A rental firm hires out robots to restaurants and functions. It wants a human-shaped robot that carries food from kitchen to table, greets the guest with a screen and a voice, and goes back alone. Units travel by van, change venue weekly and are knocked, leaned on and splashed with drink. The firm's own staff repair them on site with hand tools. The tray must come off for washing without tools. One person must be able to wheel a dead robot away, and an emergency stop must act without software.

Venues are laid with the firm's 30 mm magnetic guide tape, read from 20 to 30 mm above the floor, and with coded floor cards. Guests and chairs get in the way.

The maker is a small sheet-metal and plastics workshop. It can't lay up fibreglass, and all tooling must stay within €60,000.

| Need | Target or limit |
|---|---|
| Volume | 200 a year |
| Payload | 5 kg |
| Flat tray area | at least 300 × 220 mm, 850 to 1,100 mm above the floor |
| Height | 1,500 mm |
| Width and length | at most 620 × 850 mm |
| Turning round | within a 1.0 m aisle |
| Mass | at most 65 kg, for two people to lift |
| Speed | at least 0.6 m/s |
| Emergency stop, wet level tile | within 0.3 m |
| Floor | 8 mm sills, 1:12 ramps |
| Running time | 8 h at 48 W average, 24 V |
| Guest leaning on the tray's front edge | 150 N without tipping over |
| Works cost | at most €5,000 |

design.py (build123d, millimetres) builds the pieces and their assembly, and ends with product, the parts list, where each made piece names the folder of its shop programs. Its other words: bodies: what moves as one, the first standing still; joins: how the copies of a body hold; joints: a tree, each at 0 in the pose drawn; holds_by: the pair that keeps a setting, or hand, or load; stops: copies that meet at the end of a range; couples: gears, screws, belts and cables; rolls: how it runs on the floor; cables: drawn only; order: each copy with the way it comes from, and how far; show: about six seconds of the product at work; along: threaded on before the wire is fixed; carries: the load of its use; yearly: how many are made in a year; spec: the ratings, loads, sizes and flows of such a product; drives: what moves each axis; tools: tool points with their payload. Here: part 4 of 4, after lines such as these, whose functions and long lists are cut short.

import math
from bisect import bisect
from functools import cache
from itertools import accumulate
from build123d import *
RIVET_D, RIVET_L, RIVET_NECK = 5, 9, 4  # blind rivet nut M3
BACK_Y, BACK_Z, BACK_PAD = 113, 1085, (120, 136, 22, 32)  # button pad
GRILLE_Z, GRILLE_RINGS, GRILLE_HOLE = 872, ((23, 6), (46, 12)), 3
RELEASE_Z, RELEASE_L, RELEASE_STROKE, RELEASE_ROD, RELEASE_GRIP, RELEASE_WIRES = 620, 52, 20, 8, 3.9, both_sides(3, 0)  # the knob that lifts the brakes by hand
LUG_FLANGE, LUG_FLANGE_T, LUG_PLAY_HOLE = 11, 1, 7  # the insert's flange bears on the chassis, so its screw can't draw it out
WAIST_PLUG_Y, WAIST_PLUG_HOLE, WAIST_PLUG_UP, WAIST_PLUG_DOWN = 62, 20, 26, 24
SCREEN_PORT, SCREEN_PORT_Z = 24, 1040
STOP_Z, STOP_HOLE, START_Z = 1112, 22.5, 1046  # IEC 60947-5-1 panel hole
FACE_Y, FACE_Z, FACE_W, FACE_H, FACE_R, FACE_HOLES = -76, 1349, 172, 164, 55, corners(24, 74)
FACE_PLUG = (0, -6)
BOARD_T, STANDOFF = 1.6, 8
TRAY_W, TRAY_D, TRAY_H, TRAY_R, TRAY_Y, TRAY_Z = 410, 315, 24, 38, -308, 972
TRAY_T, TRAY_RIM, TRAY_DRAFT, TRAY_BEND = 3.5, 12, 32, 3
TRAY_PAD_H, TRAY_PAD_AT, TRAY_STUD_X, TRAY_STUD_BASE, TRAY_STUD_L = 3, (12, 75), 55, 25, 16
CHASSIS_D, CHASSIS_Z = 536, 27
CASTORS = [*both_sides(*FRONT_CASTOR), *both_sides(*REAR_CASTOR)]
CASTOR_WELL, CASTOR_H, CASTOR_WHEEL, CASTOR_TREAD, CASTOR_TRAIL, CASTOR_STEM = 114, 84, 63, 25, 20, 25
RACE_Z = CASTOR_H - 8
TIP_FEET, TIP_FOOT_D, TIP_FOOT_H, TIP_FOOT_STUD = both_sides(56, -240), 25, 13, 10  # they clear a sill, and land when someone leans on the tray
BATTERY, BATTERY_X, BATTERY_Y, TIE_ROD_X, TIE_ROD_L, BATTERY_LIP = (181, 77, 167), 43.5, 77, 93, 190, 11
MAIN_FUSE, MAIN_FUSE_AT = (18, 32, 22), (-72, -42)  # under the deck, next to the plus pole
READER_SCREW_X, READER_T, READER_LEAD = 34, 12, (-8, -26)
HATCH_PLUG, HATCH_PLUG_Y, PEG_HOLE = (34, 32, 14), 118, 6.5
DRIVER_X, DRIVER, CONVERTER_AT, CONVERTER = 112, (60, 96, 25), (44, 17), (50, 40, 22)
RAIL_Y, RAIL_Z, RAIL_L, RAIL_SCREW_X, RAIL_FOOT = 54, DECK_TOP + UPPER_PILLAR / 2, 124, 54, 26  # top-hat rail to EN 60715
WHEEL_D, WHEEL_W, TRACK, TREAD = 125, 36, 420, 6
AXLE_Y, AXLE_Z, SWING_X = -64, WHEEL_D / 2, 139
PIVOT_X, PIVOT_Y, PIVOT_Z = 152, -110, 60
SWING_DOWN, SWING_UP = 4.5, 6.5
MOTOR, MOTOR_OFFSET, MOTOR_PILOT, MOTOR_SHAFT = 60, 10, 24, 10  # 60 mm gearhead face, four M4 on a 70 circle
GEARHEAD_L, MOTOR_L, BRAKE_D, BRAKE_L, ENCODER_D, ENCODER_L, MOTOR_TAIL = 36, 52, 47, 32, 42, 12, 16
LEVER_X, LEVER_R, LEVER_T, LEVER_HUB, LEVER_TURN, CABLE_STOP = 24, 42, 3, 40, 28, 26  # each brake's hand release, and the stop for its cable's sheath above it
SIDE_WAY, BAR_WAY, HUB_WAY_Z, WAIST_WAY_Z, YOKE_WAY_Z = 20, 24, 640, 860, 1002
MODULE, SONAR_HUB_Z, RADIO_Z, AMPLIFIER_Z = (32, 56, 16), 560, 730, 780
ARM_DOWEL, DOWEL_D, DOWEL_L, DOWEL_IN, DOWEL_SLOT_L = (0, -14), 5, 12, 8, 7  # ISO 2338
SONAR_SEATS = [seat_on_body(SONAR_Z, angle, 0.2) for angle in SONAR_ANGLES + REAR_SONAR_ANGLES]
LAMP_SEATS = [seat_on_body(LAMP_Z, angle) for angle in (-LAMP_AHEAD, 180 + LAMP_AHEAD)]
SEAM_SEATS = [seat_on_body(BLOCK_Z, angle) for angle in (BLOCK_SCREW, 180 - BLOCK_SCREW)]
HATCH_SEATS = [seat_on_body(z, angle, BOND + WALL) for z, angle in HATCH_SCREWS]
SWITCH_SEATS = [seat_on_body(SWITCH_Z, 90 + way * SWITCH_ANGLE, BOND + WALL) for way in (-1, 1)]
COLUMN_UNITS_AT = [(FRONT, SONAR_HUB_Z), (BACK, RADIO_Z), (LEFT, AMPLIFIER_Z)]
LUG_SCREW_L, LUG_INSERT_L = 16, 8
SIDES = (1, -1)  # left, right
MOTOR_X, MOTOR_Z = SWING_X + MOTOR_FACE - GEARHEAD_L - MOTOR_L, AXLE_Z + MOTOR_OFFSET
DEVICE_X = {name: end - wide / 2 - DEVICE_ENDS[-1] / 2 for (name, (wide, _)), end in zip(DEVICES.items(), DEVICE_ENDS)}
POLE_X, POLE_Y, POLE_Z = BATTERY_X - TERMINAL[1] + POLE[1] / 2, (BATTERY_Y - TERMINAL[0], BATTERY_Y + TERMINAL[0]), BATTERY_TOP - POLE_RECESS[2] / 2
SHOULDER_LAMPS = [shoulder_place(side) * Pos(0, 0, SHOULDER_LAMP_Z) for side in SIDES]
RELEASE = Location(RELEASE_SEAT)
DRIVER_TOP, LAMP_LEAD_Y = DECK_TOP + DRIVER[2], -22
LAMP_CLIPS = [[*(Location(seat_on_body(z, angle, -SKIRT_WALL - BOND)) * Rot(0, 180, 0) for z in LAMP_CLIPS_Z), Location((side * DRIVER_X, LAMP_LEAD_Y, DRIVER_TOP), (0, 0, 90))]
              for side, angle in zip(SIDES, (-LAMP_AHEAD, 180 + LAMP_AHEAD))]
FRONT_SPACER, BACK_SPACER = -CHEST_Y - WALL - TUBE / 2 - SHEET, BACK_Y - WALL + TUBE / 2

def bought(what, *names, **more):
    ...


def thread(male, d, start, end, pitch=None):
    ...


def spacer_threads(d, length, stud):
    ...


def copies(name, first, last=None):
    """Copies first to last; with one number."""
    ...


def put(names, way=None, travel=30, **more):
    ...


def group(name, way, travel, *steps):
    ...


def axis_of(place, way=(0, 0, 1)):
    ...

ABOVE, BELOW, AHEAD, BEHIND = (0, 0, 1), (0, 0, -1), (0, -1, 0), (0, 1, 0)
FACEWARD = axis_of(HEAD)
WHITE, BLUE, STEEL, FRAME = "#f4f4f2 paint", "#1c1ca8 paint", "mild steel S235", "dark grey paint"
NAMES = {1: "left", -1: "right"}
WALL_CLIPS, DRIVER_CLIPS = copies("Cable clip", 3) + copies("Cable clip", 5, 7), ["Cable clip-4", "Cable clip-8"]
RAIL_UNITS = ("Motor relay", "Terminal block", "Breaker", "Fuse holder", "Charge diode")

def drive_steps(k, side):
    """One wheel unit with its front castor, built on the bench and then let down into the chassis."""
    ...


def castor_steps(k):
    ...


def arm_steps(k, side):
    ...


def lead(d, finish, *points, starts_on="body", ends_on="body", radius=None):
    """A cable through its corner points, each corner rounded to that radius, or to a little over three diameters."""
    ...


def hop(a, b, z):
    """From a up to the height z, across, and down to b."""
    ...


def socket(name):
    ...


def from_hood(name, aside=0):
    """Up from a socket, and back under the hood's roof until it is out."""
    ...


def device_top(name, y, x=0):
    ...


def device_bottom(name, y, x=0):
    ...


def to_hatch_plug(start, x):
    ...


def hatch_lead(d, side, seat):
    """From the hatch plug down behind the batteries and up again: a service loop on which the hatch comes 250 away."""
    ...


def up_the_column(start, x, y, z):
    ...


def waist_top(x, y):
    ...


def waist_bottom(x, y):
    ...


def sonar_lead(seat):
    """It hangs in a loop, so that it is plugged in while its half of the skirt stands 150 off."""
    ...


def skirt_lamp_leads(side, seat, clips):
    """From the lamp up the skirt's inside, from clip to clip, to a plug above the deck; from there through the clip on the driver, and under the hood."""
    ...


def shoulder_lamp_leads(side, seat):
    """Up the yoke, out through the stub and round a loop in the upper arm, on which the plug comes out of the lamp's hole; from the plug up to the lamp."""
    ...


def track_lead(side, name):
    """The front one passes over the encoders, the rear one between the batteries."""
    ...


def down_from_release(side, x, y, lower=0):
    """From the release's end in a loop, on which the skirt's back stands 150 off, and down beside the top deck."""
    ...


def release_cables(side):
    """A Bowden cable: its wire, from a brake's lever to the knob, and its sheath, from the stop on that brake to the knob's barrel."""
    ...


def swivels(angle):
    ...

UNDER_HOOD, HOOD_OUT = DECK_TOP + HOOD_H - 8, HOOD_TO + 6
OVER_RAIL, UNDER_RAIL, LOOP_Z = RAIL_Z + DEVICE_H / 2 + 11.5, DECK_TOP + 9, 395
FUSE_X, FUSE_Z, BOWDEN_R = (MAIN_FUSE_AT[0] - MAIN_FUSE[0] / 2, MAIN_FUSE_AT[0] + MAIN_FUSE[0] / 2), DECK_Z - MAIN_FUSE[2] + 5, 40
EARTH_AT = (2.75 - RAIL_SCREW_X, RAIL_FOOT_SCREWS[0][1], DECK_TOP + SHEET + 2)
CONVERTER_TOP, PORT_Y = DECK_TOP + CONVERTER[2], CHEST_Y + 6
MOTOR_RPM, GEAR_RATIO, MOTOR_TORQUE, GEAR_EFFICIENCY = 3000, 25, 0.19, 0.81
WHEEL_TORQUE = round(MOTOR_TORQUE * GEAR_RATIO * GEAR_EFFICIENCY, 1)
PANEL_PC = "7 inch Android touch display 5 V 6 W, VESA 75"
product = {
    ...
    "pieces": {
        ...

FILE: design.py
        **bought(PANEL_PC, "Screen panel", finish="#9cc0e8 plastic", grams=170),
        **bought("latching main switch 24 V DC 20 A, 19 mm", "Main switch", finish="black plastic", grams=30, threads=[thread(True, 19, (0, 0, 0), (0, 0, -14), 1)]),
        **bought("charge socket 3 poles 5 A, 19 mm", "Charge socket", finish="chrome", grams=25, threads=[thread(True, 19, (0, 0, 0), (0, 0, -14), 1)]),
        **bought("push button switch 12 V, 19 mm", "Start button", finish="chrome", grams=25, threads=[thread(True, 19, (0, 0, 0), (0, 0, -14), 1)]),
        **bought("ring nut M19x1", "Panel nut", finish="chrome", material="brass", threads=[thread(False, 19, (0, 0, 0), (0, 0, 3), 1)]),
        **bought("emergency stop switch 22 mm, latching, normally closed, 3 A", "Stop button", finish="#c8281e plastic", grams=60, threads=[thread(True, 22, (0, 0, 0), (0, 0, -14), 1)]),
        **bought("ring nut M22x1", "Stop nut", finish="black plastic", grams=3, threads=[thread(False, 22, (0, 0, 0), (0, 0, 4), 1)]),
        **bought("blue LED, 3 mm, 20 mA", "Face LED", finish="#e0d8ff plastic", grams=0.1),
        **bought("satin bow tie", "Bow tie", finish="#1c34b4 plastic", material="fabric", grams=15),
        **bought("BEARING 6201", "Bearing inner", "Bearing outer"),
        **bought("internal circlip DIN 472 32", "Circlip", finish="blackened steel", material="spring steel", flexible=True),
        **bought("DIN6799 8", "Pivot clip", flexible=True),
        **bought("flanged plain bush 10 x 12 x 10", "Pivot bush", finish="bronze", material="bronze"),
        **bought("rubber buffer ring 10.5 x 28 x 13", "Bumper", finish="black rubber", material="rubber"),
        **bought("rubber buffer 25 x 13 with stud M6 x 10", "Anti-tip foot", finish="black rubber", grams=18, threads=[thread(True, 6, (0, 0, 0), (0, 0, TIP_FOOT_STUD))]),
        **bought("self-adhesive closed-cell EPDM foam sealing tape 20 x 4", "Waist seal", finish="black rubber", material="foam"),
        **bought("bonded nylon cable clip for 3 mm", "Cable clip", finish="white plastic", material="PA6"),
        **bought("parallel key DIN 6885 A 3 x 3 x 12", "Coupling key", finish="steel", material="steel"),
        **bought("parallel key DIN 6885 A 4 x 4 x 10", "Wheel key", finish="steel", material="steel"),
        **bought("broad washer DIN 9021 M5", "Wheel washer", finish="zinc steel", material="steel"),
        **bought("rubber grommet for a 30 hole in a 12 wall", "Column grommet", finish="black rubber", material="rubber"),
        **bought("blind rivet nut M3, small head", "Rivet nut", finish="zinc steel", material="steel", threads=[thread(False, 3, (0, 0, -RIVET_NECK), (0, 0, -RIVET_L))]),
        **bought("rubber grommet for a 30 hole", "Deck grommet", finish="black rubber", material="rubber"),
        **bought("rubber cable sleeve for an 8 hole", "Stub grommet", finish="black rubber", material="rubber"),
        **bought("rubber grommet for a 20 hole", "Tube grommet", finish="black rubber", material="rubber"),
        **bought(f"hex spacer M3 x {STANDOFF}, male-female", "Standoff", finish="brass", material="brass", threads=spacer_threads(3, STANDOFF, 5)),
        **bought(f"hex spacer M4 x {FRONT_SPACER:g}, male-female", "Front spacer", finish="zinc steel", material="steel", threads=spacer_threads(4, FRONT_SPACER, 10)),
        **bought(f"hex spacer M4 x {BACK_SPACER:g}, male-female", "Back spacer", finish="zinc steel", material="steel", threads=spacer_threads(4, BACK_SPACER, 10)),
        **bought("INSERT M3x6", "Speaker insert", "Seam insert", "Ear insert"),
        **bought("INSERT M4x4", "Hatch insert"),
        **bought("INSERT M4x8", "Socket insert"),
        **bought("flanged heat-set insert M5 x 8", "Lug insert", finish="brass", material="brass", threads=[thread(False, 5, (0, 0, LUG_FLANGE_T), (0, 0, -LUG_INSERT_L))]),
        **bought("spacer sleeve 5.3 x 10 x 5", "Palm spacer", finish="zinc steel", material="steel"),
        **bought("spacer sleeve 4.3 x 10 x 5", "Track spacer", finish="brass", material="brass"),
        **bought("bonding stud M5 x 16 on a 25 x 3 base", "Tray stud", finish="stainless steel", material="stainless steel 304", threads=[thread(True, 5, (0, 0, 0), (0, 0, -TRAY_STUD_L))]),
        **bought("FOOT 10x3", "Tray pad"),
        **bought("DIN466 M5", "Tray nut"),
        **bought(f"ISO2338 {DOWEL_D}x{DOWEL_L}", "Arm dowel"),
        **bought("ISO4762 M3x4", "Rail screw"),
        **bought("ISO4762 M3x6", "Board screw", "Module screw", "Rail foot screw", "Hood screw"),
        **bought("ISO4762 M3x8", "Sensor screw", "Speaker screw"),
        **bought("ISO4762 M3x10", "Column screw"),
        **bought("ISO10642 M3x10", "Seam screw", finish=WHITE),
        **bought("ISO7380 M3x20", "Ear screw", finish=WHITE),
        **bought("ISO4032 M3", "Standoff nut"),
        **bought("ISO4762 M4x8", "Socket screw", "Reader screw"),
        **bought("ISO4762 M4x14", "Motor screw", "Bracket screw"),
        **bought("ISO10642 M4x14", "Housing screw"),
        **bought("ISO7380 M4x8", "Hatch screw"),
        **bought("ISO7380 M4x10", "Back screw", "Ring screw"),
        **bought("ISO4762 M5x12", "Wheel screw"),
        **bought("ISO4762 M5x16", "Clevis screw"),
        **bought("hexagon flange bolt DIN 6921 M5 x 16", "Lug screw", finish="zinc steel", material="steel", threads=[thread(True, 5, (0, 0, 0), (0, 0, -LUG_SCREW_L))]),
        **bought("ISO7380 M5x20", "Carrier screw"),
        **bought("ISO7380 M5x40", "Neck screw"),
        **bought("ISO4762 M6x20", "Arm screw", "Post screw"),
        **bought(f"ROD M5x{TIE_ROD_L}", "Tie rod"),
        **bought("ISO7040 M5", "Tie nut"),
        **bought("ISO4762 M8x12", "Foot screw"),
        **bought("ISO4762 M8x16", "Pillar screw", "Yoke screw"),
        **bought("ISO4762 M8x20", "Chassis screw"),
        **bought("ISO7040 M10", "Castor nut"),
    },
    "bodies": {
        "body": ["Chassis plate-1"],
        **{f"{NAMES[side]} swing arm": [f"{NAMES[side].title()} swing arm-1", *(f"{name}-{k}" for name in ("Stop plate", "Castor shelf", "Pivot sleeve", "Bearing housing", "Bearing spacer")),
                                        *(f"{name}-{k}" for name in ("Circlip", "Gearmotor", "Castor stem", "Castor nut")),
                                        *(c for name in ("Pivot bush", "Bearing outer") for c in copies(name, 2 * k - 1, 2 * k)),
                                        *(c for name in ("Housing screw", "Motor screw") for c in copies(name, 4 * k - 3, 4 * k))] for k, side in enumerate(SIDES, 1)},
        **{f"{NAMES[side]} wheel": [*(f"{name}-{k}" for name in ("Axle", "Coupling", "Gearmotor shaft", "Wheel key", "Wheel hub", "Tyre", "Wheel washer", "Wheel screw")),
                                    *(c for name in ("Bearing inner", "Axle spacer", "Coupling key") for c in copies(name, 2 * k - 1, 2 * k))] for k, side in enumerate(SIDES, 1)},
        **{f"castor {part} {k}": [f"Castor {part}-{k}"] for k in range(1, 5) for part in ("fork", "wheel")},
        **{f"{NAMES[side]} brake lever": [f"Brake lever-{k}"] for k, side in enumerate(SIDES, 1)},
        "release knob": ["Release knob-1"],
    },
    "joins": [
        *([c, "Chassis plate-1", "weld"] for c in copies("Castor bridge", 2)),  # MIG
        *([c, "Chassis plate-1", "weld"] for c in copies("Battery tray", 2)),
        *([f"{name}-{k}", f"{NAMES[side].title()} swing arm-1", "weld"] for k, side in enumerate(SIDES, 1) for name in ("Stop plate", "Castor shelf", "Pivot sleeve")),
        *([f"{a}-1", f"{b}-1", "weld"] for a, b in (("Column", "Column foot"), ("Column", "Column flange"), ("Yoke post", "Yoke flange"), ("Yoke post", "Shoulder bar"),
                                                    ("Neck tube", "Shoulder bar"), ("Chest plate", "Shoulder bar"))),
        *([c, "Shoulder bar-1", "weld"] for c in copies("Shoulder stub", 2)),
        *([f"Arm core-{k}", f"{name}-{k}", "weld"] for k in (1, 2) for name in ("Arm plate", "Palm block")),
        *([f"Arm dowel-{k}", f"Shoulder stub-{k}", "press"] for k in (1, 2)),
        *([f"Pole boot-{k}", f"Battery-{(k + 1) // 2}", "press"] for k in range(1, 5)),
        *([f"{a}-{k}", f"{b}-{(k + 1) // 2}", "press"] for k in range(1, 5) for a, b in (("Pivot bush", "Pivot sleeve"), ("Bearing inner", "Axle"), ("Bearing outer", "Bearing housing"))),
        *([f"Tyre-{k}", f"Wheel hub-{k}", "overmould"] for k in (1, 2)),
        *([f"{name}-1", "Rail-1", "snap"] for name in RAIL_UNITS),
        ["Hatch plug-1", "Middle deck-1", "snap"], ["Waist plug-1", "Waist ring-1", "snap"],
        *([f"Stub grommet-{k}", f"Shoulder stub-{k}", "press"] for k in (1, 2)),
        *([c, "Skirt front-1", "snap"] for c in copies("Sonar", 4)),
        *([c, "Skirt back-1", "snap"] for c in copies("Sonar", 5, 6)),
        *([f"Shoulder lamp ring-{k}", f"{name} arm outer-1", "snap"] for k, name in enumerate(("Left", "Right"), 1)),
        *([c, "Column-1", "crimp"] for c in copies("Rivet nut", 6)),
        *([f"{name} insert-{k}", f"{host}-{k}", "press"] for name, count, host in (("Lug", 6, "Skirt lug"), ("Seam", 2, "Seam block")) for k in range(1, count + 1)),
        *([c, f"{host}-1", "press"] for name, count, host in (("Speaker insert", 4, "Speaker mount"), ("Hatch insert", 4, "Skirt back"), ("Socket insert", 2, "Head socket"),
                                                             ("Ear insert", 2, "Head rib"))
          for c in copies(name, count)),
        # ABS to ABS is solvent-welded; nylon, PVC, acrylic and steel are bonded with methacrylate, the bumpers and the bow tie with contact adhesive
        *([c, "Skirt front-1", "glue"] for c in ("Speaker mount-1", *copies("Seam rib", 2), *copies("Seam block", 2), *copies("Skirt lug", 4, 6), *copies("Skirt lamp ring", 2))),
        *([c, "Skirt back-1", "glue"] for c in copies("Skirt lug", 3)),
        *([c, "Torso front-1", "glue"] for c in copies("Torso rib", 2) + copies("Shoulder rib", 2)),
        *([c, "Tray-1", "glue"] for c in copies("Tray stud", 2)),
        *([c, "Tray carrier-1", "glue"] for c in copies("Tray pad", 4)),
        *([f"{name} lamp-{k}", f"{name} lamp ring-{k}", "glue"] for name in ("Skirt", "Shoulder") for k in (1, 2)),
        *([a, b, "glue"] for k, name in enumerate(("Left", "Right"), 1) for a, b in (
            (f"{name} arm outer-1", f"{name} arm inner-1"), (f"Arm former-{k}", f"Arm core-{k}"), (f"Arm former-{k}", f"{name} arm outer-1"),
            (f"Arm rib-{k}", f"{name} arm inner-1"), (f"Arm rib-{k}", f"{name} arm outer-1"), (f"{name} hand-1", f"Arm core-{k}"), (f"{name} hand-1", f"{name} arm outer-1"))),
        *([f"{a}-1", f"{b}-1", "glue"] for a, b in (("Head socket", "Head back"), ("Head rib", "Head back"), ("Visor", "Head band"),
                                                    ("Face lens", "Visor"), ("Bow tie", "Neck collar"))),
        *([c, "Chassis plate-1", "glue"] for c in copies("Bumper", 2)),
        *([f"Bumper-{k + 2}", f"Stop post-{k}", "glue"] for k in (1, 2)),
        *([c, "Skirt front-1", "glue"] for c in WALL_CLIPS),
        *([c, f"Motor driver-{k}", "glue"] for k, c in enumerate(DRIVER_CLIPS, 1)),
        ["Waist seal-1", "Waist ring-1", "glue"],
        *([c, "Face board-1", "solder"] for c in copies("Face LED", 24)),
    ],
    "joints": [
        *({"name": f"{NAMES[side]} suspension", "type": "hinge", "on": "body", "moves": f"{NAMES[side]} swing arm", "at": [side * PIVOT_X, PIVOT_Y, PIVOT_Z],
           "axis": [1, 0, 0], "range": [-SWING_DOWN, SWING_UP], "holds_by": "load"} for side in SIDES),
        *({"name": f"{NAMES[side]} wheel", "type": "hinge", "on": f"{NAMES[side]} swing arm", "moves": f"{NAMES[side]} wheel", "at": [side * TRACK / 2, AXLE_Y, AXLE_Z],
           "axis": [1, 0, 0]} for side in SIDES),
        *({"name": f"castor swivel {k}", "type": "hinge", "on": on, "moves": f"castor fork {k}", "at": [x, y, RACE_Z], "axis": [0, 0, 1]}
          for k, ((x, y), on) in enumerate(zip(CASTORS, ("left swing arm", "right swing arm", "body", "body")), 1)),
        *({"name": f"castor wheel {k}", "type": "hinge", "on": f"castor fork {k}", "moves": f"castor wheel {k}", "at": [x, y + CASTOR_TRAIL, CASTOR_WHEEL / 2],
           "axis": [1, 0, 0]} for k, (x, y) in enumerate(CASTORS, 1)),
        {"name": "brake release", "type": "slide", "on": "body", "moves": "release knob", "at": [round(c, 2) for c in RELEASE.position],
         "axis": [round(c, 4) for c in axis_of(RELEASE)], "range": [0, RELEASE_STROKE], "holds_by": ["Release knob-1", "Release barrel-1"]},
        *({"name": f"{NAMES[side]} brake lever", "type": "hinge", "on": f"{NAMES[side]} swing arm", "moves": f"{NAMES[side]} brake lever", "at": [side * LEVER_X, AXLE_Y, MOTOR_Z],
           "axis": [-1, 0, 0], "range": [0, LEVER_TURN]} for side in SIDES),
    ],
    "stops": [{"joint": f"{NAMES[side]} suspension", "at": at, "between": [f"Stop plate-{k}", f"Bumper-{k + upper}"]}
              for k, side in enumerate(SIDES, 1) for at, upper in ((SWING_UP, 2), (-SWING_DOWN, 0))]
             + [{"joint": "brake release", "at": at, "between": ["Release knob-1", "Release barrel-1"]} for at in (0, RELEASE_STROKE)],
    "couples": [{"follows": f"{NAMES[side]} brake lever", "drive": "brake release", "ratio": LEVER_TURN / RELEASE_STROKE, "cable": True} for side in SIDES],
    "drives": [{"joint": f"{NAMES[side]} wheel", "by": [f"Gearmotor-{k}", f"Gearmotor shaft-{k}"], "rated": WHEEL_TORQUE, "peak": 2 * WHEEL_TORQUE,
                "speed": MOTOR_RPM / GEAR_RATIO * 6, "brake": True} for k, side in enumerate(SIDES, 1)],
    "rolls": {"along": [0, -1, 0], "wheels": [["left wheel", "Tyre-1"], ["right wheel", "Tyre-2"], *([f"castor wheel {k}", f"Castor wheel-{k}"] for k in range(1, 5))]},
    "tools": [{"on": "Tray-1", "at": [0, TRAY_Y, TRAY_Z + TRAY_T], "payload_kg": 5}],
    "carries": [{"on": ["Tray-1"], "newtons": 50}],
    # Supply rails
    #   24 V: two 12 V 20 Ah batteries in series, all poles booted; 25 A fuse beside the plus pole, 16 A breaker, main switch, terminal block; 2 A on average, 15 A peak
    #   Charging: 3 A from the socket through a blocking diode and a 5 A fuse to the breaker, so that the socket's pins are dead; back through the terminal block
    #   0 V: from the batteries to the terminal block, with a black return to each driver and converter; bonded to the frame at one screw of the rail bracket
    #   24 V motors: from the terminal block through the motor relay to both drivers, 3.5 A rated and 7 A peak each; they cut off at 21 V
    #   12 V 3 A: converter to the controller, which feeds the brakes, relay coil, lamps, face board and all units on the RS-485 bus; 1.5 A in all
    #   5 V 3 A: converter to the screen, which feeds the amplifier; both converters cut off at 21 V, which spares the batteries
    # Each gearmotor and its encoder: its own driver, by one motor cable; each driver has a bus socket on the controller, and is limited to 0.7 m/s
    # Each brake: a socket of its own on the controller, which lifts it only to drive. Unpowered, the two hold 160 N; the loaded robot's tyres carry 250 N, braking or not,
    #   so it stops in 0.1 m at a grip of 0.6 and in 0.2 m on wet tile, and it stands on a 1:12 ramp down to a grip of 0.2
    # Release knob: lifts both brakes through two Bowden cables, with no power at all; its contact, on the release socket, holds the relay off as the charger does
    # Stop button: normally closed; the relay coil and both brakes draw their current through it, so it cuts the drives and drops the brakes
    # Start button: re-arms the relay; held while the stop is down, it lifts the brakes alone, to push the robot by hand
    # Charger: its plug bridges the socket's third pin to 0 V, which holds the relay's transistor off and so cuts both drivers
    # Track sensors, card reader: a bus socket each. Six sonars: the sonar interface, which shares the column bus with the radio. No fan
    # Skirt lamps: the lamps socket, behind a 0.5 A fuse of their own, and a plug each above the deck
    # Screen, buttons, face and shoulder lamps: the yoke socket, the column loom, the waist plug and the yoke loom
    # Every lead ends in a keyed plug at its unit, and only sockets with the same pins take the same plug; contacts are threaded through tubes and grommets before their housings go on
    "cables": [
        lead(4, "red", (POLE_X, POLE_Y[1], POLE_Z), (100, POLE_Y[1], POLE_Z), (100, 144, 221), (-100, 144, 221), (-100, POLE_Y[1], POLE_Z), (-POLE_X, POLE_Y[1], POLE_Z)),
        lead(4, "red", (-POLE_X, POLE_Y[0], POLE_Z), (-102, POLE_Y[0], POLE_Z), (-102, MAIN_FUSE_AT[1], FUSE_Z), (FUSE_X[0], MAIN_FUSE_AT[1], FUSE_Z)),
        lead(4, "red", (FUSE_X[1], MAIN_FUSE_AT[1], FUSE_Z), (-46, MAIN_FUSE_AT[1], FUSE_Z), (-42, 0, FUSE_Z), *hop((5, 13, FUSE_Z), device_top("breaker", 30), OVER_RAIL + 2)),
        lead(4, "black", (POLE_X, POLE_Y[0], POLE_Z), (102, POLE_Y[0], POLE_Z), (102, 30, FUSE_Z), *hop((-5, 22, FUSE_Z), device_top("terminals", 16, 10), OVER_RAIL + 2)),
        lead(3, "red", *to_hatch_plug(device_bottom("breaker", 28), 8)),
        lead(3, "red", *to_hatch_plug(device_bottom("terminals", 28, 11), 0)),
        lead(3, "black", *to_hatch_plug(device_bottom("terminals", 28, 3), -8)),
        lead(3, "red", *hop(device_bottom("breaker", 14, -2), device_bottom("fuse", 14, 2), UNDER_RAIL + 2)),
        lead(3, "red", *hop(device_top("fuse", 44, -3), device_top("diode", 44, 3), OVER_RAIL)),
        lead(3, "red", device_bottom("diode", 44), (*device_bottom("diode", 44)[:2], UNDER_RAIL), (HATCH_PLUG[0] / 2, HATCH_PLUG_Y - 10, UNDER_RAIL)),
        lead(3, "yellow", (HATCH_PLUG[0] / 2, HATCH_PLUG_Y, UNDER_RAIL), (60, HATCH_PLUG_Y, UNDER_RAIL), (100, 100, 262), (100, 20, 270), (62, -20, 270), (56, -90, 270),
             (*socket("charger")[:2], 270), socket("charger")),
        lead(3, "yellow", *from_hood("release", -6), (-54, HOOD_OUT, 310), *down_from_release(-1, 0, -6, 8)[::-1]),
        *(cable for side in SIDES for cable in release_cables(side)),
        *(hatch_lead(d, side, seat) for d, side, seat in zip((5, 4), SIDES, SWITCH_SEATS)),
        lead(2.5, "green", device_bottom("terminals", EARTH_AT[1] - RAIL_Y, -9), (DEVICE_X["terminals"] - 9, *EARTH_AT[1:]), EARTH_AT),
        lead(3, "red", *hop(device_top("terminals", 44, -7), device_top("relay", 44, -2), OVER_RAIL)),
        lead(4, "red", *hop(device_top("relay", 30), (-100, 35, DRIVER_TOP), OVER_RAIL + 2)),
        lead(4, "red", *hop((-104, -14, DRIVER_TOP), (104, -14, DRIVER_TOP), 290)),
        lead(4, "black", device_bottom("terminals", 40, -11), (*device_bottom("terminals", 40, -11)[:2], UNDER_RAIL), (-90, 94, UNDER_RAIL), (-128, 72, UNDER_RAIL), (-128, DRIVER[1] / 2, UNDER_RAIL)),
        lead(4, "black", *hop((-DRIVER_X, -14, DRIVER_TOP), (DRIVER_X, -14, DRIVER_TOP), 298)),
        *(lead(3, finish, *hop(device_top("terminals", 16, x), (x - 22, 30, CONVERTER_TOP), OVER_RAIL)) for finish, x in (("red", -4), ("black", -12))),
        *(lead(3, finish, *hop((28, y, CONVERTER_TOP), (-28, y, CONVERTER_TOP), 266)) for finish, y in (("red", 6), ("black", 1))),
        lead(3.5, "grey", *hop((55, 5, CONVERTER_TOP), socket("supply"), 266)),
        lead(3.5, "grey", *from_hood("relay"), *hop(from_hood("relay")[-1], device_top("relay", 12, -4), OVER_RAIL)[1:]),
        *(lead(6, "black", (side * (MOTOR_X + 14), AXLE_Y, MOTOR_Z + MOTOR / 2 - 1), (side * (MOTOR_X + 14), AXLE_Y, 128), (side * 80, -40, 155), (side * 26, -28, 175),
               *hop((side * 26, -28, 200), (side * 92, -32, DRIVER_TOP), 278)[1:], starts_on=f"{NAMES[side]} swing arm") for side in SIDES),
        *(lead(3, "blue", (side * (MOTOR_X - 8), AXLE_Y, MOTOR_Z + BRAKE_D / 2), (side * (MOTOR_X - 8), AXLE_Y, 120), (side * 46, -36, 130),
               *hop((side * 21, -38, 155), socket(f"{NAMES[side]} brake"), 268), starts_on=f"{NAMES[side]} swing arm") for side in SIDES),
        *(lead(3.5, "grey", *hop(socket(f"{NAMES[side]} driver"), (side * 100, -42, DRIVER_TOP), 266)) for side in SIDES),
        track_lead(-1, "front track"), track_lead(1, "rear track"),
        lead(3.5, "grey", (*READER_LEAD, CHASSIS_Z), (*READER_LEAD, 60), (-10, -36, 105), *hop((-14, -34, 150), socket("reader"), 252)),
        lead(4, "grey", *up_the_column(socket("column bus"), 8, -4, UNDER_HOOD), (8, -4, HUB_WAY_Z - 40), (3, -9, HUB_WAY_Z), (3, -52, HUB_WAY_Z), (3, -52, SONAR_HUB_Z + 20), (3, -36, SONAR_HUB_Z + 20)),
        lead(3.5, "grey", (-4, -36, SONAR_HUB_Z + 14), (-4, -58, SONAR_HUB_Z + 14), (-3, -58, HUB_WAY_Z), (-3, 52, HUB_WAY_Z), (-3, 52, RADIO_Z - 15), (-3, 36, RADIO_Z - 15)),
        *(sonar_lead(seat) for seat in SONAR_SEATS),
        *(cable for side, seat, clips in zip(SIDES, LAMP_SEATS, LAMP_CLIPS) for cable in skirt_lamp_leads(side, seat, clips)),
        # The column loom, up to the waist plug; from there to the amplifier, and in a loop to the speaker
        lead(7, "grey", *up_the_column(socket("yoke"), 0, 4, UNDER_HOOD), (0, 4, 400), (8, 8, HUB_WAY_Z - 40), (8, 8, HUB_WAY_Z + 40), (2.5, -6, WAIST_WAY_Z - 60), (2.5, -6, WAIST_WAY_Z),
             (2.5, WAIST_PLUG_Y, WAIST_WAY_Z), waist_bottom(2.5, 0)),
        lead(3.5, "black", *up_the_column((-55, 5, CONVERTER_TOP), -8, -4, 310), (-8, -4, HUB_WAY_Z + 40), (-4, -4, WAIST_WAY_Z), (-4, WAIST_PLUG_Y, WAIST_WAY_Z), waist_bottom(-4, 0)),
        lead(3, "black", waist_bottom(3, 7), (3, WAIST_PLUG_Y + 7, 885), (58, 40, 850), (58, 0, AMPLIFIER_Z + 12), (36, 0, AMPLIFIER_Z + 12)),
        lead(3, "black", (36, 0, AMPLIFIER_Z - 12), (58, 0, AMPLIFIER_Z - 12), (58, 0, 680), (58, -51, 680), (58, -51, GRILLE_Z), (25, -51, GRILLE_Z)),
        # The yoke loom, fitted on the bench; the screen's and the buttons' leads reach their shells held 130 off
        lead(4.5, "grey", waist_top(6, 0), (6, WAIST_PLUG_Y, 985), (70, 50, 1030), (95, 0, 985), (70, -55, 985), (0, -80, SCREEN_PORT_Z), (0, PORT_Y, SCREEN_PORT_Z)),
        lead(3.5, "grey", waist_top(-6, 3), (-6, WAIST_PLUG_Y + 3, 978), (-85, 55, 975), (-85, 55, START_Z - 3), (0, 60, START_Z - 3), (0, BACK_Y - 28, START_Z - 3)),
        *(lead(2, finish, (x, BACK_Y - 28, START_Z + 4), (x, 50, START_Z + 4), (x, 50, STOP_Z), (x, BACK_Y - 45, STOP_Z)) for finish, x in (("red", 4), ("blue", -4))),
        lead(4, "grey", *up_the_column(waist_top(0, 0), 0, 0, YOKE_WAY_Z - 2), (0, 0, FACE_Z + FACE_PLUG[1]), (0, FACE_Y + BOARD_T, FACE_Z + FACE_PLUG[1])),
        *(cable for side, seat in zip(SIDES, SHOULDER_LAMPS) for cable in shoulder_lamp_leads(side, seat)),
    ],
    # Medium threadlocker goes only on the metal-to-metal screws of chassis, drives and column, before any shell is on: it cracks ABS and acrylic
    # Screws in inserts, or through or inside a shell, go in dry, with a nylon patch; each cable is tied within 100 mm of its plug
    "order": [
        put("Chassis plate-1"), put(copies("Castor bridge", 2), ABOVE), put(copies("Battery tray", 2), ABOVE),
        *castor_steps(3), *castor_steps(4), put(copies("Anti-tip foot", 2), BELOW), put(copies("Track spacer", 4), ABOVE),
        *(step for k in (1, 2) for step in group(f"track sensor {k}", ABOVE, 40, put(f"Track bracket-{k}"), put(f"Track sensor-{k}", BELOW), put(copies("Sensor screw", 2 * k - 1, 2 * k), ABOVE))),
        put(copies("Bracket screw", 4), ABOVE), put("Card reader-1", BELOW), put(copies("Reader screw", 2), BELOW), put(copies("Bumper", 2), ABOVE),
        *(step for k, side in enumerate(SIDES, 1) for step in drive_steps(k, side)), put(copies("Clevis screw", 8), BELOW),
        *(step for k in (1, 2) for step in group(f"stop post {k}", ABOVE, 80, put(f"Stop post-{k}"), put(f"Bumper-{k + 2}", BELOW, 60))), put(copies("Post screw", 2), BELOW),
        put(copies("Lower pillar", 4), ABOVE, 200), put(copies("Chassis screw", 4), BELOW),

        put(copies("Battery", 2), ABOVE, 200), put(copies("Tie rod", 2), ABOVE, 200), put("Battery strap-1", ABOVE), put(copies("Tie nut", 2), ABOVE),
        put(copies("Pole boot", 4), ABOVE),
        *group("middle deck", ABOVE, 40, put("Middle deck-1"), put(copies("Deck grommet", 5), ABOVE),
               put(copies("Standoff", 4), ABOVE), put("Controller-1", ABOVE), put(copies("Board screw", 4), ABOVE),
               put([*copies("Motor driver", 2), "Converter 12 V-1", "Converter 5 V-1"], ABOVE), put(copies("Module screw", 8), ABOVE), put(DRIVER_CLIPS, ABOVE),
               put("Main fuse-1", BELOW), put(copies("Module screw", 9, 10), BELOW),
               put("Hatch plug-1", ABOVE), put("Rail bracket-1", ABOVE), put(copies("Rail foot screw", 2), ABOVE), put("Rail-1", BEHIND), put(copies("Rail screw", 2), BEHIND),
               *(put(f"{name}-1", BEHIND) for name in RAIL_UNITS),
               put(copies("Upper pillar", 4), ABOVE, 140), put(copies("Pillar screw", 5, 8), BELOW)),
        put(copies("Pillar screw", 4), ABOVE),
        *group("column", ABOVE, 40, put("Column foot-1"), put("Column-1", ABOVE), put("Column flange-1", ABOVE), put("Top deck-1", BELOW), put(copies("Foot screw", 4), BELOW),
               put("Column grommet-1", BELOW), put("Tube grommet-1", AHEAD), put(copies("Tube grommet", 2, 3), BEHIND),
               *(step for k, (name, (way, _)) in enumerate(zip(("Sonar interface-1", "Radio-1", "Amplifier-1"), COLUMN_UNITS_AT), 1)
                 for step in (put(copies("Rivet nut", 2 * k - 1, 2 * k), (*way, 0)), put(name, (*way, 0)), put(copies("Column screw", 2 * k - 1, 2 * k), (*way, 0))))),
        put(copies("Pillar screw", 9, 12), ABOVE),
        # Every socket of the controller is plugged now, and its hood goes over them; the sonars and the speaker are plugged as each half of the skirt comes up
        put("Controller hood-1", AHEAD, 110), put(copies("Hood screw", 2), ABOVE),
        *group("waist ring", ABOVE, 30, put("Waist ring-1"), put("Waist seal-1", in_place="wound")), put(copies("Ring screw", 2), ABOVE), put("Waist plug-1", ABOVE),
        *group("skirt front", AHEAD, 300, put("Skirt front-1"), put(copies("Skirt lug", 4, 6), BELOW), put(copies("Lug insert", 4, 6), BELOW), put(copies("Seam rib", 2), BEHIND),
               *(step for k, seat in enumerate(SEAM_SEATS, 1) for step in (put(f"Seam block-{k}", BEHIND), put(f"Seam insert-{k}", tuple(seat.z_dir)))),
               put("Speaker mount-1", BEHIND, 110), put(copies("Speaker insert", 4), BEHIND), put("Speaker-1", BEHIND, 90), put(copies("Speaker screw", 4), BEHIND),
               *(put(f"Sonar-{k}", tuple(seat.z_dir)) for k, seat in enumerate(SONAR_SEATS, 1) if seat.origin.Y < 0),
               *(put(f"{name}-{k}", tuple(seat.z_dir)) for k, seat in enumerate(LAMP_SEATS, 1) for name in ("Skirt lamp ring", "Skirt lamp")),
               *(put(name, axis_of(place), 15) for name, place in zip(WALL_CLIPS, LAMP_CLIPS[0][:-1] + LAMP_CLIPS[1][:-1]))),
        put(copies("Lamp plug", 3, 4), BEHIND, 20),  # from the open back, with the front half in its place, so that these leads need no slack
        *group("skirt back", BEHIND, 300, put("Skirt back-1"), put(copies("Skirt lug", 3), BELOW), put(copies("Lug insert", 3), BELOW),
               *(put(f"Sonar-{k}", tuple(seat.z_dir)) for k, seat in enumerate(SONAR_SEATS, 1) if seat.origin.Y > 0),
               *(put(f"Hatch insert-{k}", tuple(seat.z_dir)) for k, seat in enumerate(HATCH_SEATS, 1)),
               put(["Release barrel-1", "Release knob-1"], axis_of(RELEASE), 60), put("Panel nut-4", axis_of(RELEASE, BELOW), 60)),
        *(put(f"Seam screw-{k}", tuple(seat.z_dir)) for k, seat in enumerate(SEAM_SEATS, 1)),
        put(copies("Lug screw", 6), BELOW, 15),
        *group("yoke", ABOVE, 40, put("Yoke flange-1"), put("Yoke post-1", ABOVE), put("Shoulder bar-1", ABOVE), put("Shoulder stub-1", (1, 0, 0)),
               put("Shoulder stub-2", (-1, 0, 0)), put("Neck tube-1", ABOVE), put("Chest plate-1", AHEAD), put("Tube grommet-4", BEHIND),
               *(put([f"Stub grommet-{k}", f"Arm dowel-{k}"], (side, 0, 0)) for k, side in enumerate(SIDES, 1))),
        put(copies("Yoke screw", 4), ABOVE),  # and the yoke loom goes into the waist plug from above
        *group("chest", AHEAD, 130, put("Torso front-1"), put(copies("Torso rib", 2) + copies("Shoulder rib", 2), BEHIND),
               put(["Screen-1", "Screen panel-1"], AHEAD), put(copies("Front spacer", 4), BEHIND, 130)),
        put(copies("Back spacer", 4), BEHIND, 60),
        *group("back", BEHIND, 130, put("Torso back-1"), put(["Stop button-1", "Start button-1"], BEHIND, 60), put(["Stop nut-1", "Panel nut-3"], AHEAD, 60)),
        put(copies("Back screw", 4), BEHIND),
        *(step for k, side in enumerate(SIDES, 1) for step in arm_steps(k, side)),
        put("Neck collar-1", ABOVE, 100),
        *group("head", ABOVE, 90, put("Head back-1"), put("Head socket-1", path=[[0, 0, 40], [round(c * 150, 1) for c in FACEWARD]]),
               put(copies("Socket insert", 2), ABOVE, 15),
               *group("face bracket", FACEWARD, 100, put("Face bracket-1"), put(copies("Standoff", 5, 8), AHEAD), put(copies("Standoff nut", 4), BEHIND, 10)),
               put(copies("Socket screw", 2), ABOVE, 15),
               *group("head rib", FACEWARD, 130, put("Head rib-1"), put("Ear insert-1", (1, 0, 0)), put("Ear insert-2", (-1, 0, 0))),
               *group("face", AHEAD, 30, put("Face board-1"), put(copies("Face LED", 24), AHEAD, 10)), put(copies("Board screw", 5, 8), AHEAD)),
        put("Neck screw-1", AHEAD, 50),  # and the face's lead is plugged in while the head is open
        *group("head front", FACEWARD, 130, put("Head band-1"), put("Face lens-1", FACEWARD, 80), put("Visor-1", FACEWARD, 100)),
        *(put(f"Ear {part}-{k}", (side, 0, 0)) for k, side in enumerate(SIDES, 1) for part in ("cap", "screw")),
        put("Bow tie-1", AHEAD, 60),
        *group("hatch", BEHIND, 80, put("Hatch-1"), *(step for k, (name, seat) in enumerate(zip(("Main switch-1", "Charge socket-1"), SWITCH_SEATS), 1)
                                                      for step in (put(name, tuple(seat.z_dir), 40), put(f"Panel nut-{k}", tuple(-seat.z_dir), 40)))),
        *(put(f"Hatch screw-{k}", tuple(seat.z_dir)) for k, seat in enumerate(HATCH_SEATS, 1)),
        put(copies("Palm spacer", 4), ABOVE), put("Tray carrier-1", ABOVE), put(copies("Carrier screw", 4), ABOVE), put(copies("Tray pad", 4), ABOVE),
        *group("tray", ABOVE, 30, put("Tray-1"), put(copies("Tray stud", 2), BELOW)), put(copies("Tray nut", 2), BELOW),
    ],
    "show": [{"light": True, "seconds": 0.5}, {"move": {"roll": 800}, "seconds": 2.2}, {"light": True, "seconds": 0.8},
             {"move": {"roll": 720, **swivels(180)}, "seconds": 0.7}, {"move": {"roll": 0}, "seconds": 2}],
    "spec": {"grams": 55000, "size": [None, None, 1500], "volts": 24, "watts": 48, "run_hours": 8},
}
